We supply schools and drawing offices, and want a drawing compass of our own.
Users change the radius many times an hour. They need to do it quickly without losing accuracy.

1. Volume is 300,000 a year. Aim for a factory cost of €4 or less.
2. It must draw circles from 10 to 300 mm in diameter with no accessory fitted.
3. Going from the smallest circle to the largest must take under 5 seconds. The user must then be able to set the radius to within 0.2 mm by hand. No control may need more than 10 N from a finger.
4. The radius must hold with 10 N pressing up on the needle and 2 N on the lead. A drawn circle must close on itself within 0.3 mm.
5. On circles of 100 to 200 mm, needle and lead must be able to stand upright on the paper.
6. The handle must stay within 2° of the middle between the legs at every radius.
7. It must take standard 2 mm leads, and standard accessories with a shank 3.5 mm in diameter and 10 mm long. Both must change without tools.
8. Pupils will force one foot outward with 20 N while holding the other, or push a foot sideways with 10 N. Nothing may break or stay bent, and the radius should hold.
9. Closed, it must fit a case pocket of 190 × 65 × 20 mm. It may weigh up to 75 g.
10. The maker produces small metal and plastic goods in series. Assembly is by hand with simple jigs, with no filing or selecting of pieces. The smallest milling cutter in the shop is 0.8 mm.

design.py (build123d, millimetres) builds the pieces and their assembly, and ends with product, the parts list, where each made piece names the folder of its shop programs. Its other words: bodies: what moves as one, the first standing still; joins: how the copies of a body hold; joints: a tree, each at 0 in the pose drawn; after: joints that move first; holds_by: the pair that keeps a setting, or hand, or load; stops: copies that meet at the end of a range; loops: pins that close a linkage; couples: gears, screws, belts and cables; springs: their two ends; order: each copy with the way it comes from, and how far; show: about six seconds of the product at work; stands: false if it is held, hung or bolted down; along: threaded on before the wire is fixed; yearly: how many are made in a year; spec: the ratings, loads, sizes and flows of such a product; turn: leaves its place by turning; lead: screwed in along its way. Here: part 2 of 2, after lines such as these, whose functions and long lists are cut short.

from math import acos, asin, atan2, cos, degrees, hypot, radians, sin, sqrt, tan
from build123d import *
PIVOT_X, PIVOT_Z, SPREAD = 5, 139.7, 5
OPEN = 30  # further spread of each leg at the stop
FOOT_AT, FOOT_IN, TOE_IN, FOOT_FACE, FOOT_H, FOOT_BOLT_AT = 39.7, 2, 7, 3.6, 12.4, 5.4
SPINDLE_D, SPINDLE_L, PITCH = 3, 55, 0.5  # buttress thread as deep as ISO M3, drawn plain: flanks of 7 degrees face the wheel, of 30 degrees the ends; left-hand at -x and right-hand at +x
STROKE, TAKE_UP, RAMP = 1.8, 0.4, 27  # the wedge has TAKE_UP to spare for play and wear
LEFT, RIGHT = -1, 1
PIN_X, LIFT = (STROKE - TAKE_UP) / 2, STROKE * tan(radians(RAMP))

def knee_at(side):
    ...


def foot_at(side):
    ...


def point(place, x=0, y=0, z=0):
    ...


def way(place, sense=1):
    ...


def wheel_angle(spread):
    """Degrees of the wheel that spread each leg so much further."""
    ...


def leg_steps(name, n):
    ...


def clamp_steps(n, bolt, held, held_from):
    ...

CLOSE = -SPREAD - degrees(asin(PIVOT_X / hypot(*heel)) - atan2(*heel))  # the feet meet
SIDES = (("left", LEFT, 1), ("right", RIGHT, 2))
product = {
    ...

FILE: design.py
    "order": [
        {"group": "spindle", "steps": [{"put": ["Spindle-1"]}, {"put": ["Wheel-1"], "from": [1, 0, 0], "travel": 32}]},  # moulded round the spindle
        *leg_steps("left", 1),
        {"put": ["@left leg"]},
        {"put": ["@spindle"], "from": [1, 0, 0], "travel": 25},  # each button is held pressed meanwhile, and the ends are peened once both legs are on
        *leg_steps("right", 2),
        {"put": ["@right leg"], "from": [1, 0, 0], "travel": 25},
        {"put": ["Head-1"], "from": [0, 0, 1], "travel": 32},
        {"put": ["Needle leg-1"], "from": way(knee_at(LEFT), -1), "travel": 12},
        {"put": ["Socket-1"], "from": way(knee_at(RIGHT), -1), "travel": 12},
        {"put": ["Pivot sleeve-1", "Pivot sleeve-2", "Knee sleeve-1", "Knee sleeve-2"], "from": [0, 1, 0], "travel": 12},
        {"put": [f"Disc spring-{n}" for n in (1, 2, 3, 4)], "from": [0, -1, 0], "travel": 6},
        {"put": [f"Joint screw-{n}" for n in (1, 2, 3, 4)], "from": [0, -1, 0], "travel": 8},
        {"group": "lead holder", "steps": [{"put": ["Shank-1"]}, {"put": ["Lead holder-1"], "from": way(knee_at(RIGHT), -1), "travel": 12}]},  # moulded round the shank
        *clamp_steps(3, "Socket bolt-1", "@lead holder", knee_at(RIGHT)),
        *clamp_steps(2, "Tip bolt-2", "Lead-1", foot_at(RIGHT)),
        *clamp_steps(1, "Tip bolt-1", "Needle-1", foot_at(LEFT)),
    ],
    "show": [
        {"move": {"left button": STROKE, "right button": STROKE}, "seconds": 0.5},
        {"move": {"left button": 0, "right button": 0}, "seconds": 0.4},
        {"move": {"wheel.turn": wheel_angle(28)}, "seconds": 2.2},
        {"move": {"left knee": 28 + SPREAD - TOE_IN, "right knee": 28 + SPREAD - TOE_IN}, "seconds": 1.1},
        {"move": {"wheel.turn": 0, "left knee": 0, "right knee": 0}, "seconds": 2},
    ],
    "stands": False,
    "spec": {
        "size": [SPINDLE_L, None, 170], "grams": 55,
        "work": [{"drive": "wheel.turn", "by": "finger", "out": "left leg", "travel": OPEN - CLOSE},
                 *[{"drive": f"{name} button", "by": "finger", "out": f"{name} release", "travel": LIFT} for name, side, n in SIDES]],
        "loads": [{"on": "Needle-1", "newtons": 10, "way": [0, 0, 1]}, {"on": "Lead-1", "newtons": 2, "way": [0, 0, 1]},
                  *[{"on": foot, "newtons": newtons, "way": push, "at": point(foot_at(side), z=FOOT_BOLT_AT)}  # a hand that forces a foot outward or across
                    for foot, side in (("Needle leg-1", LEFT), ("Lead holder-1", RIGHT)) for newtons, push in ((20, [side, 0, 0]), (10, [0, 1, 0]))]],
    },
}
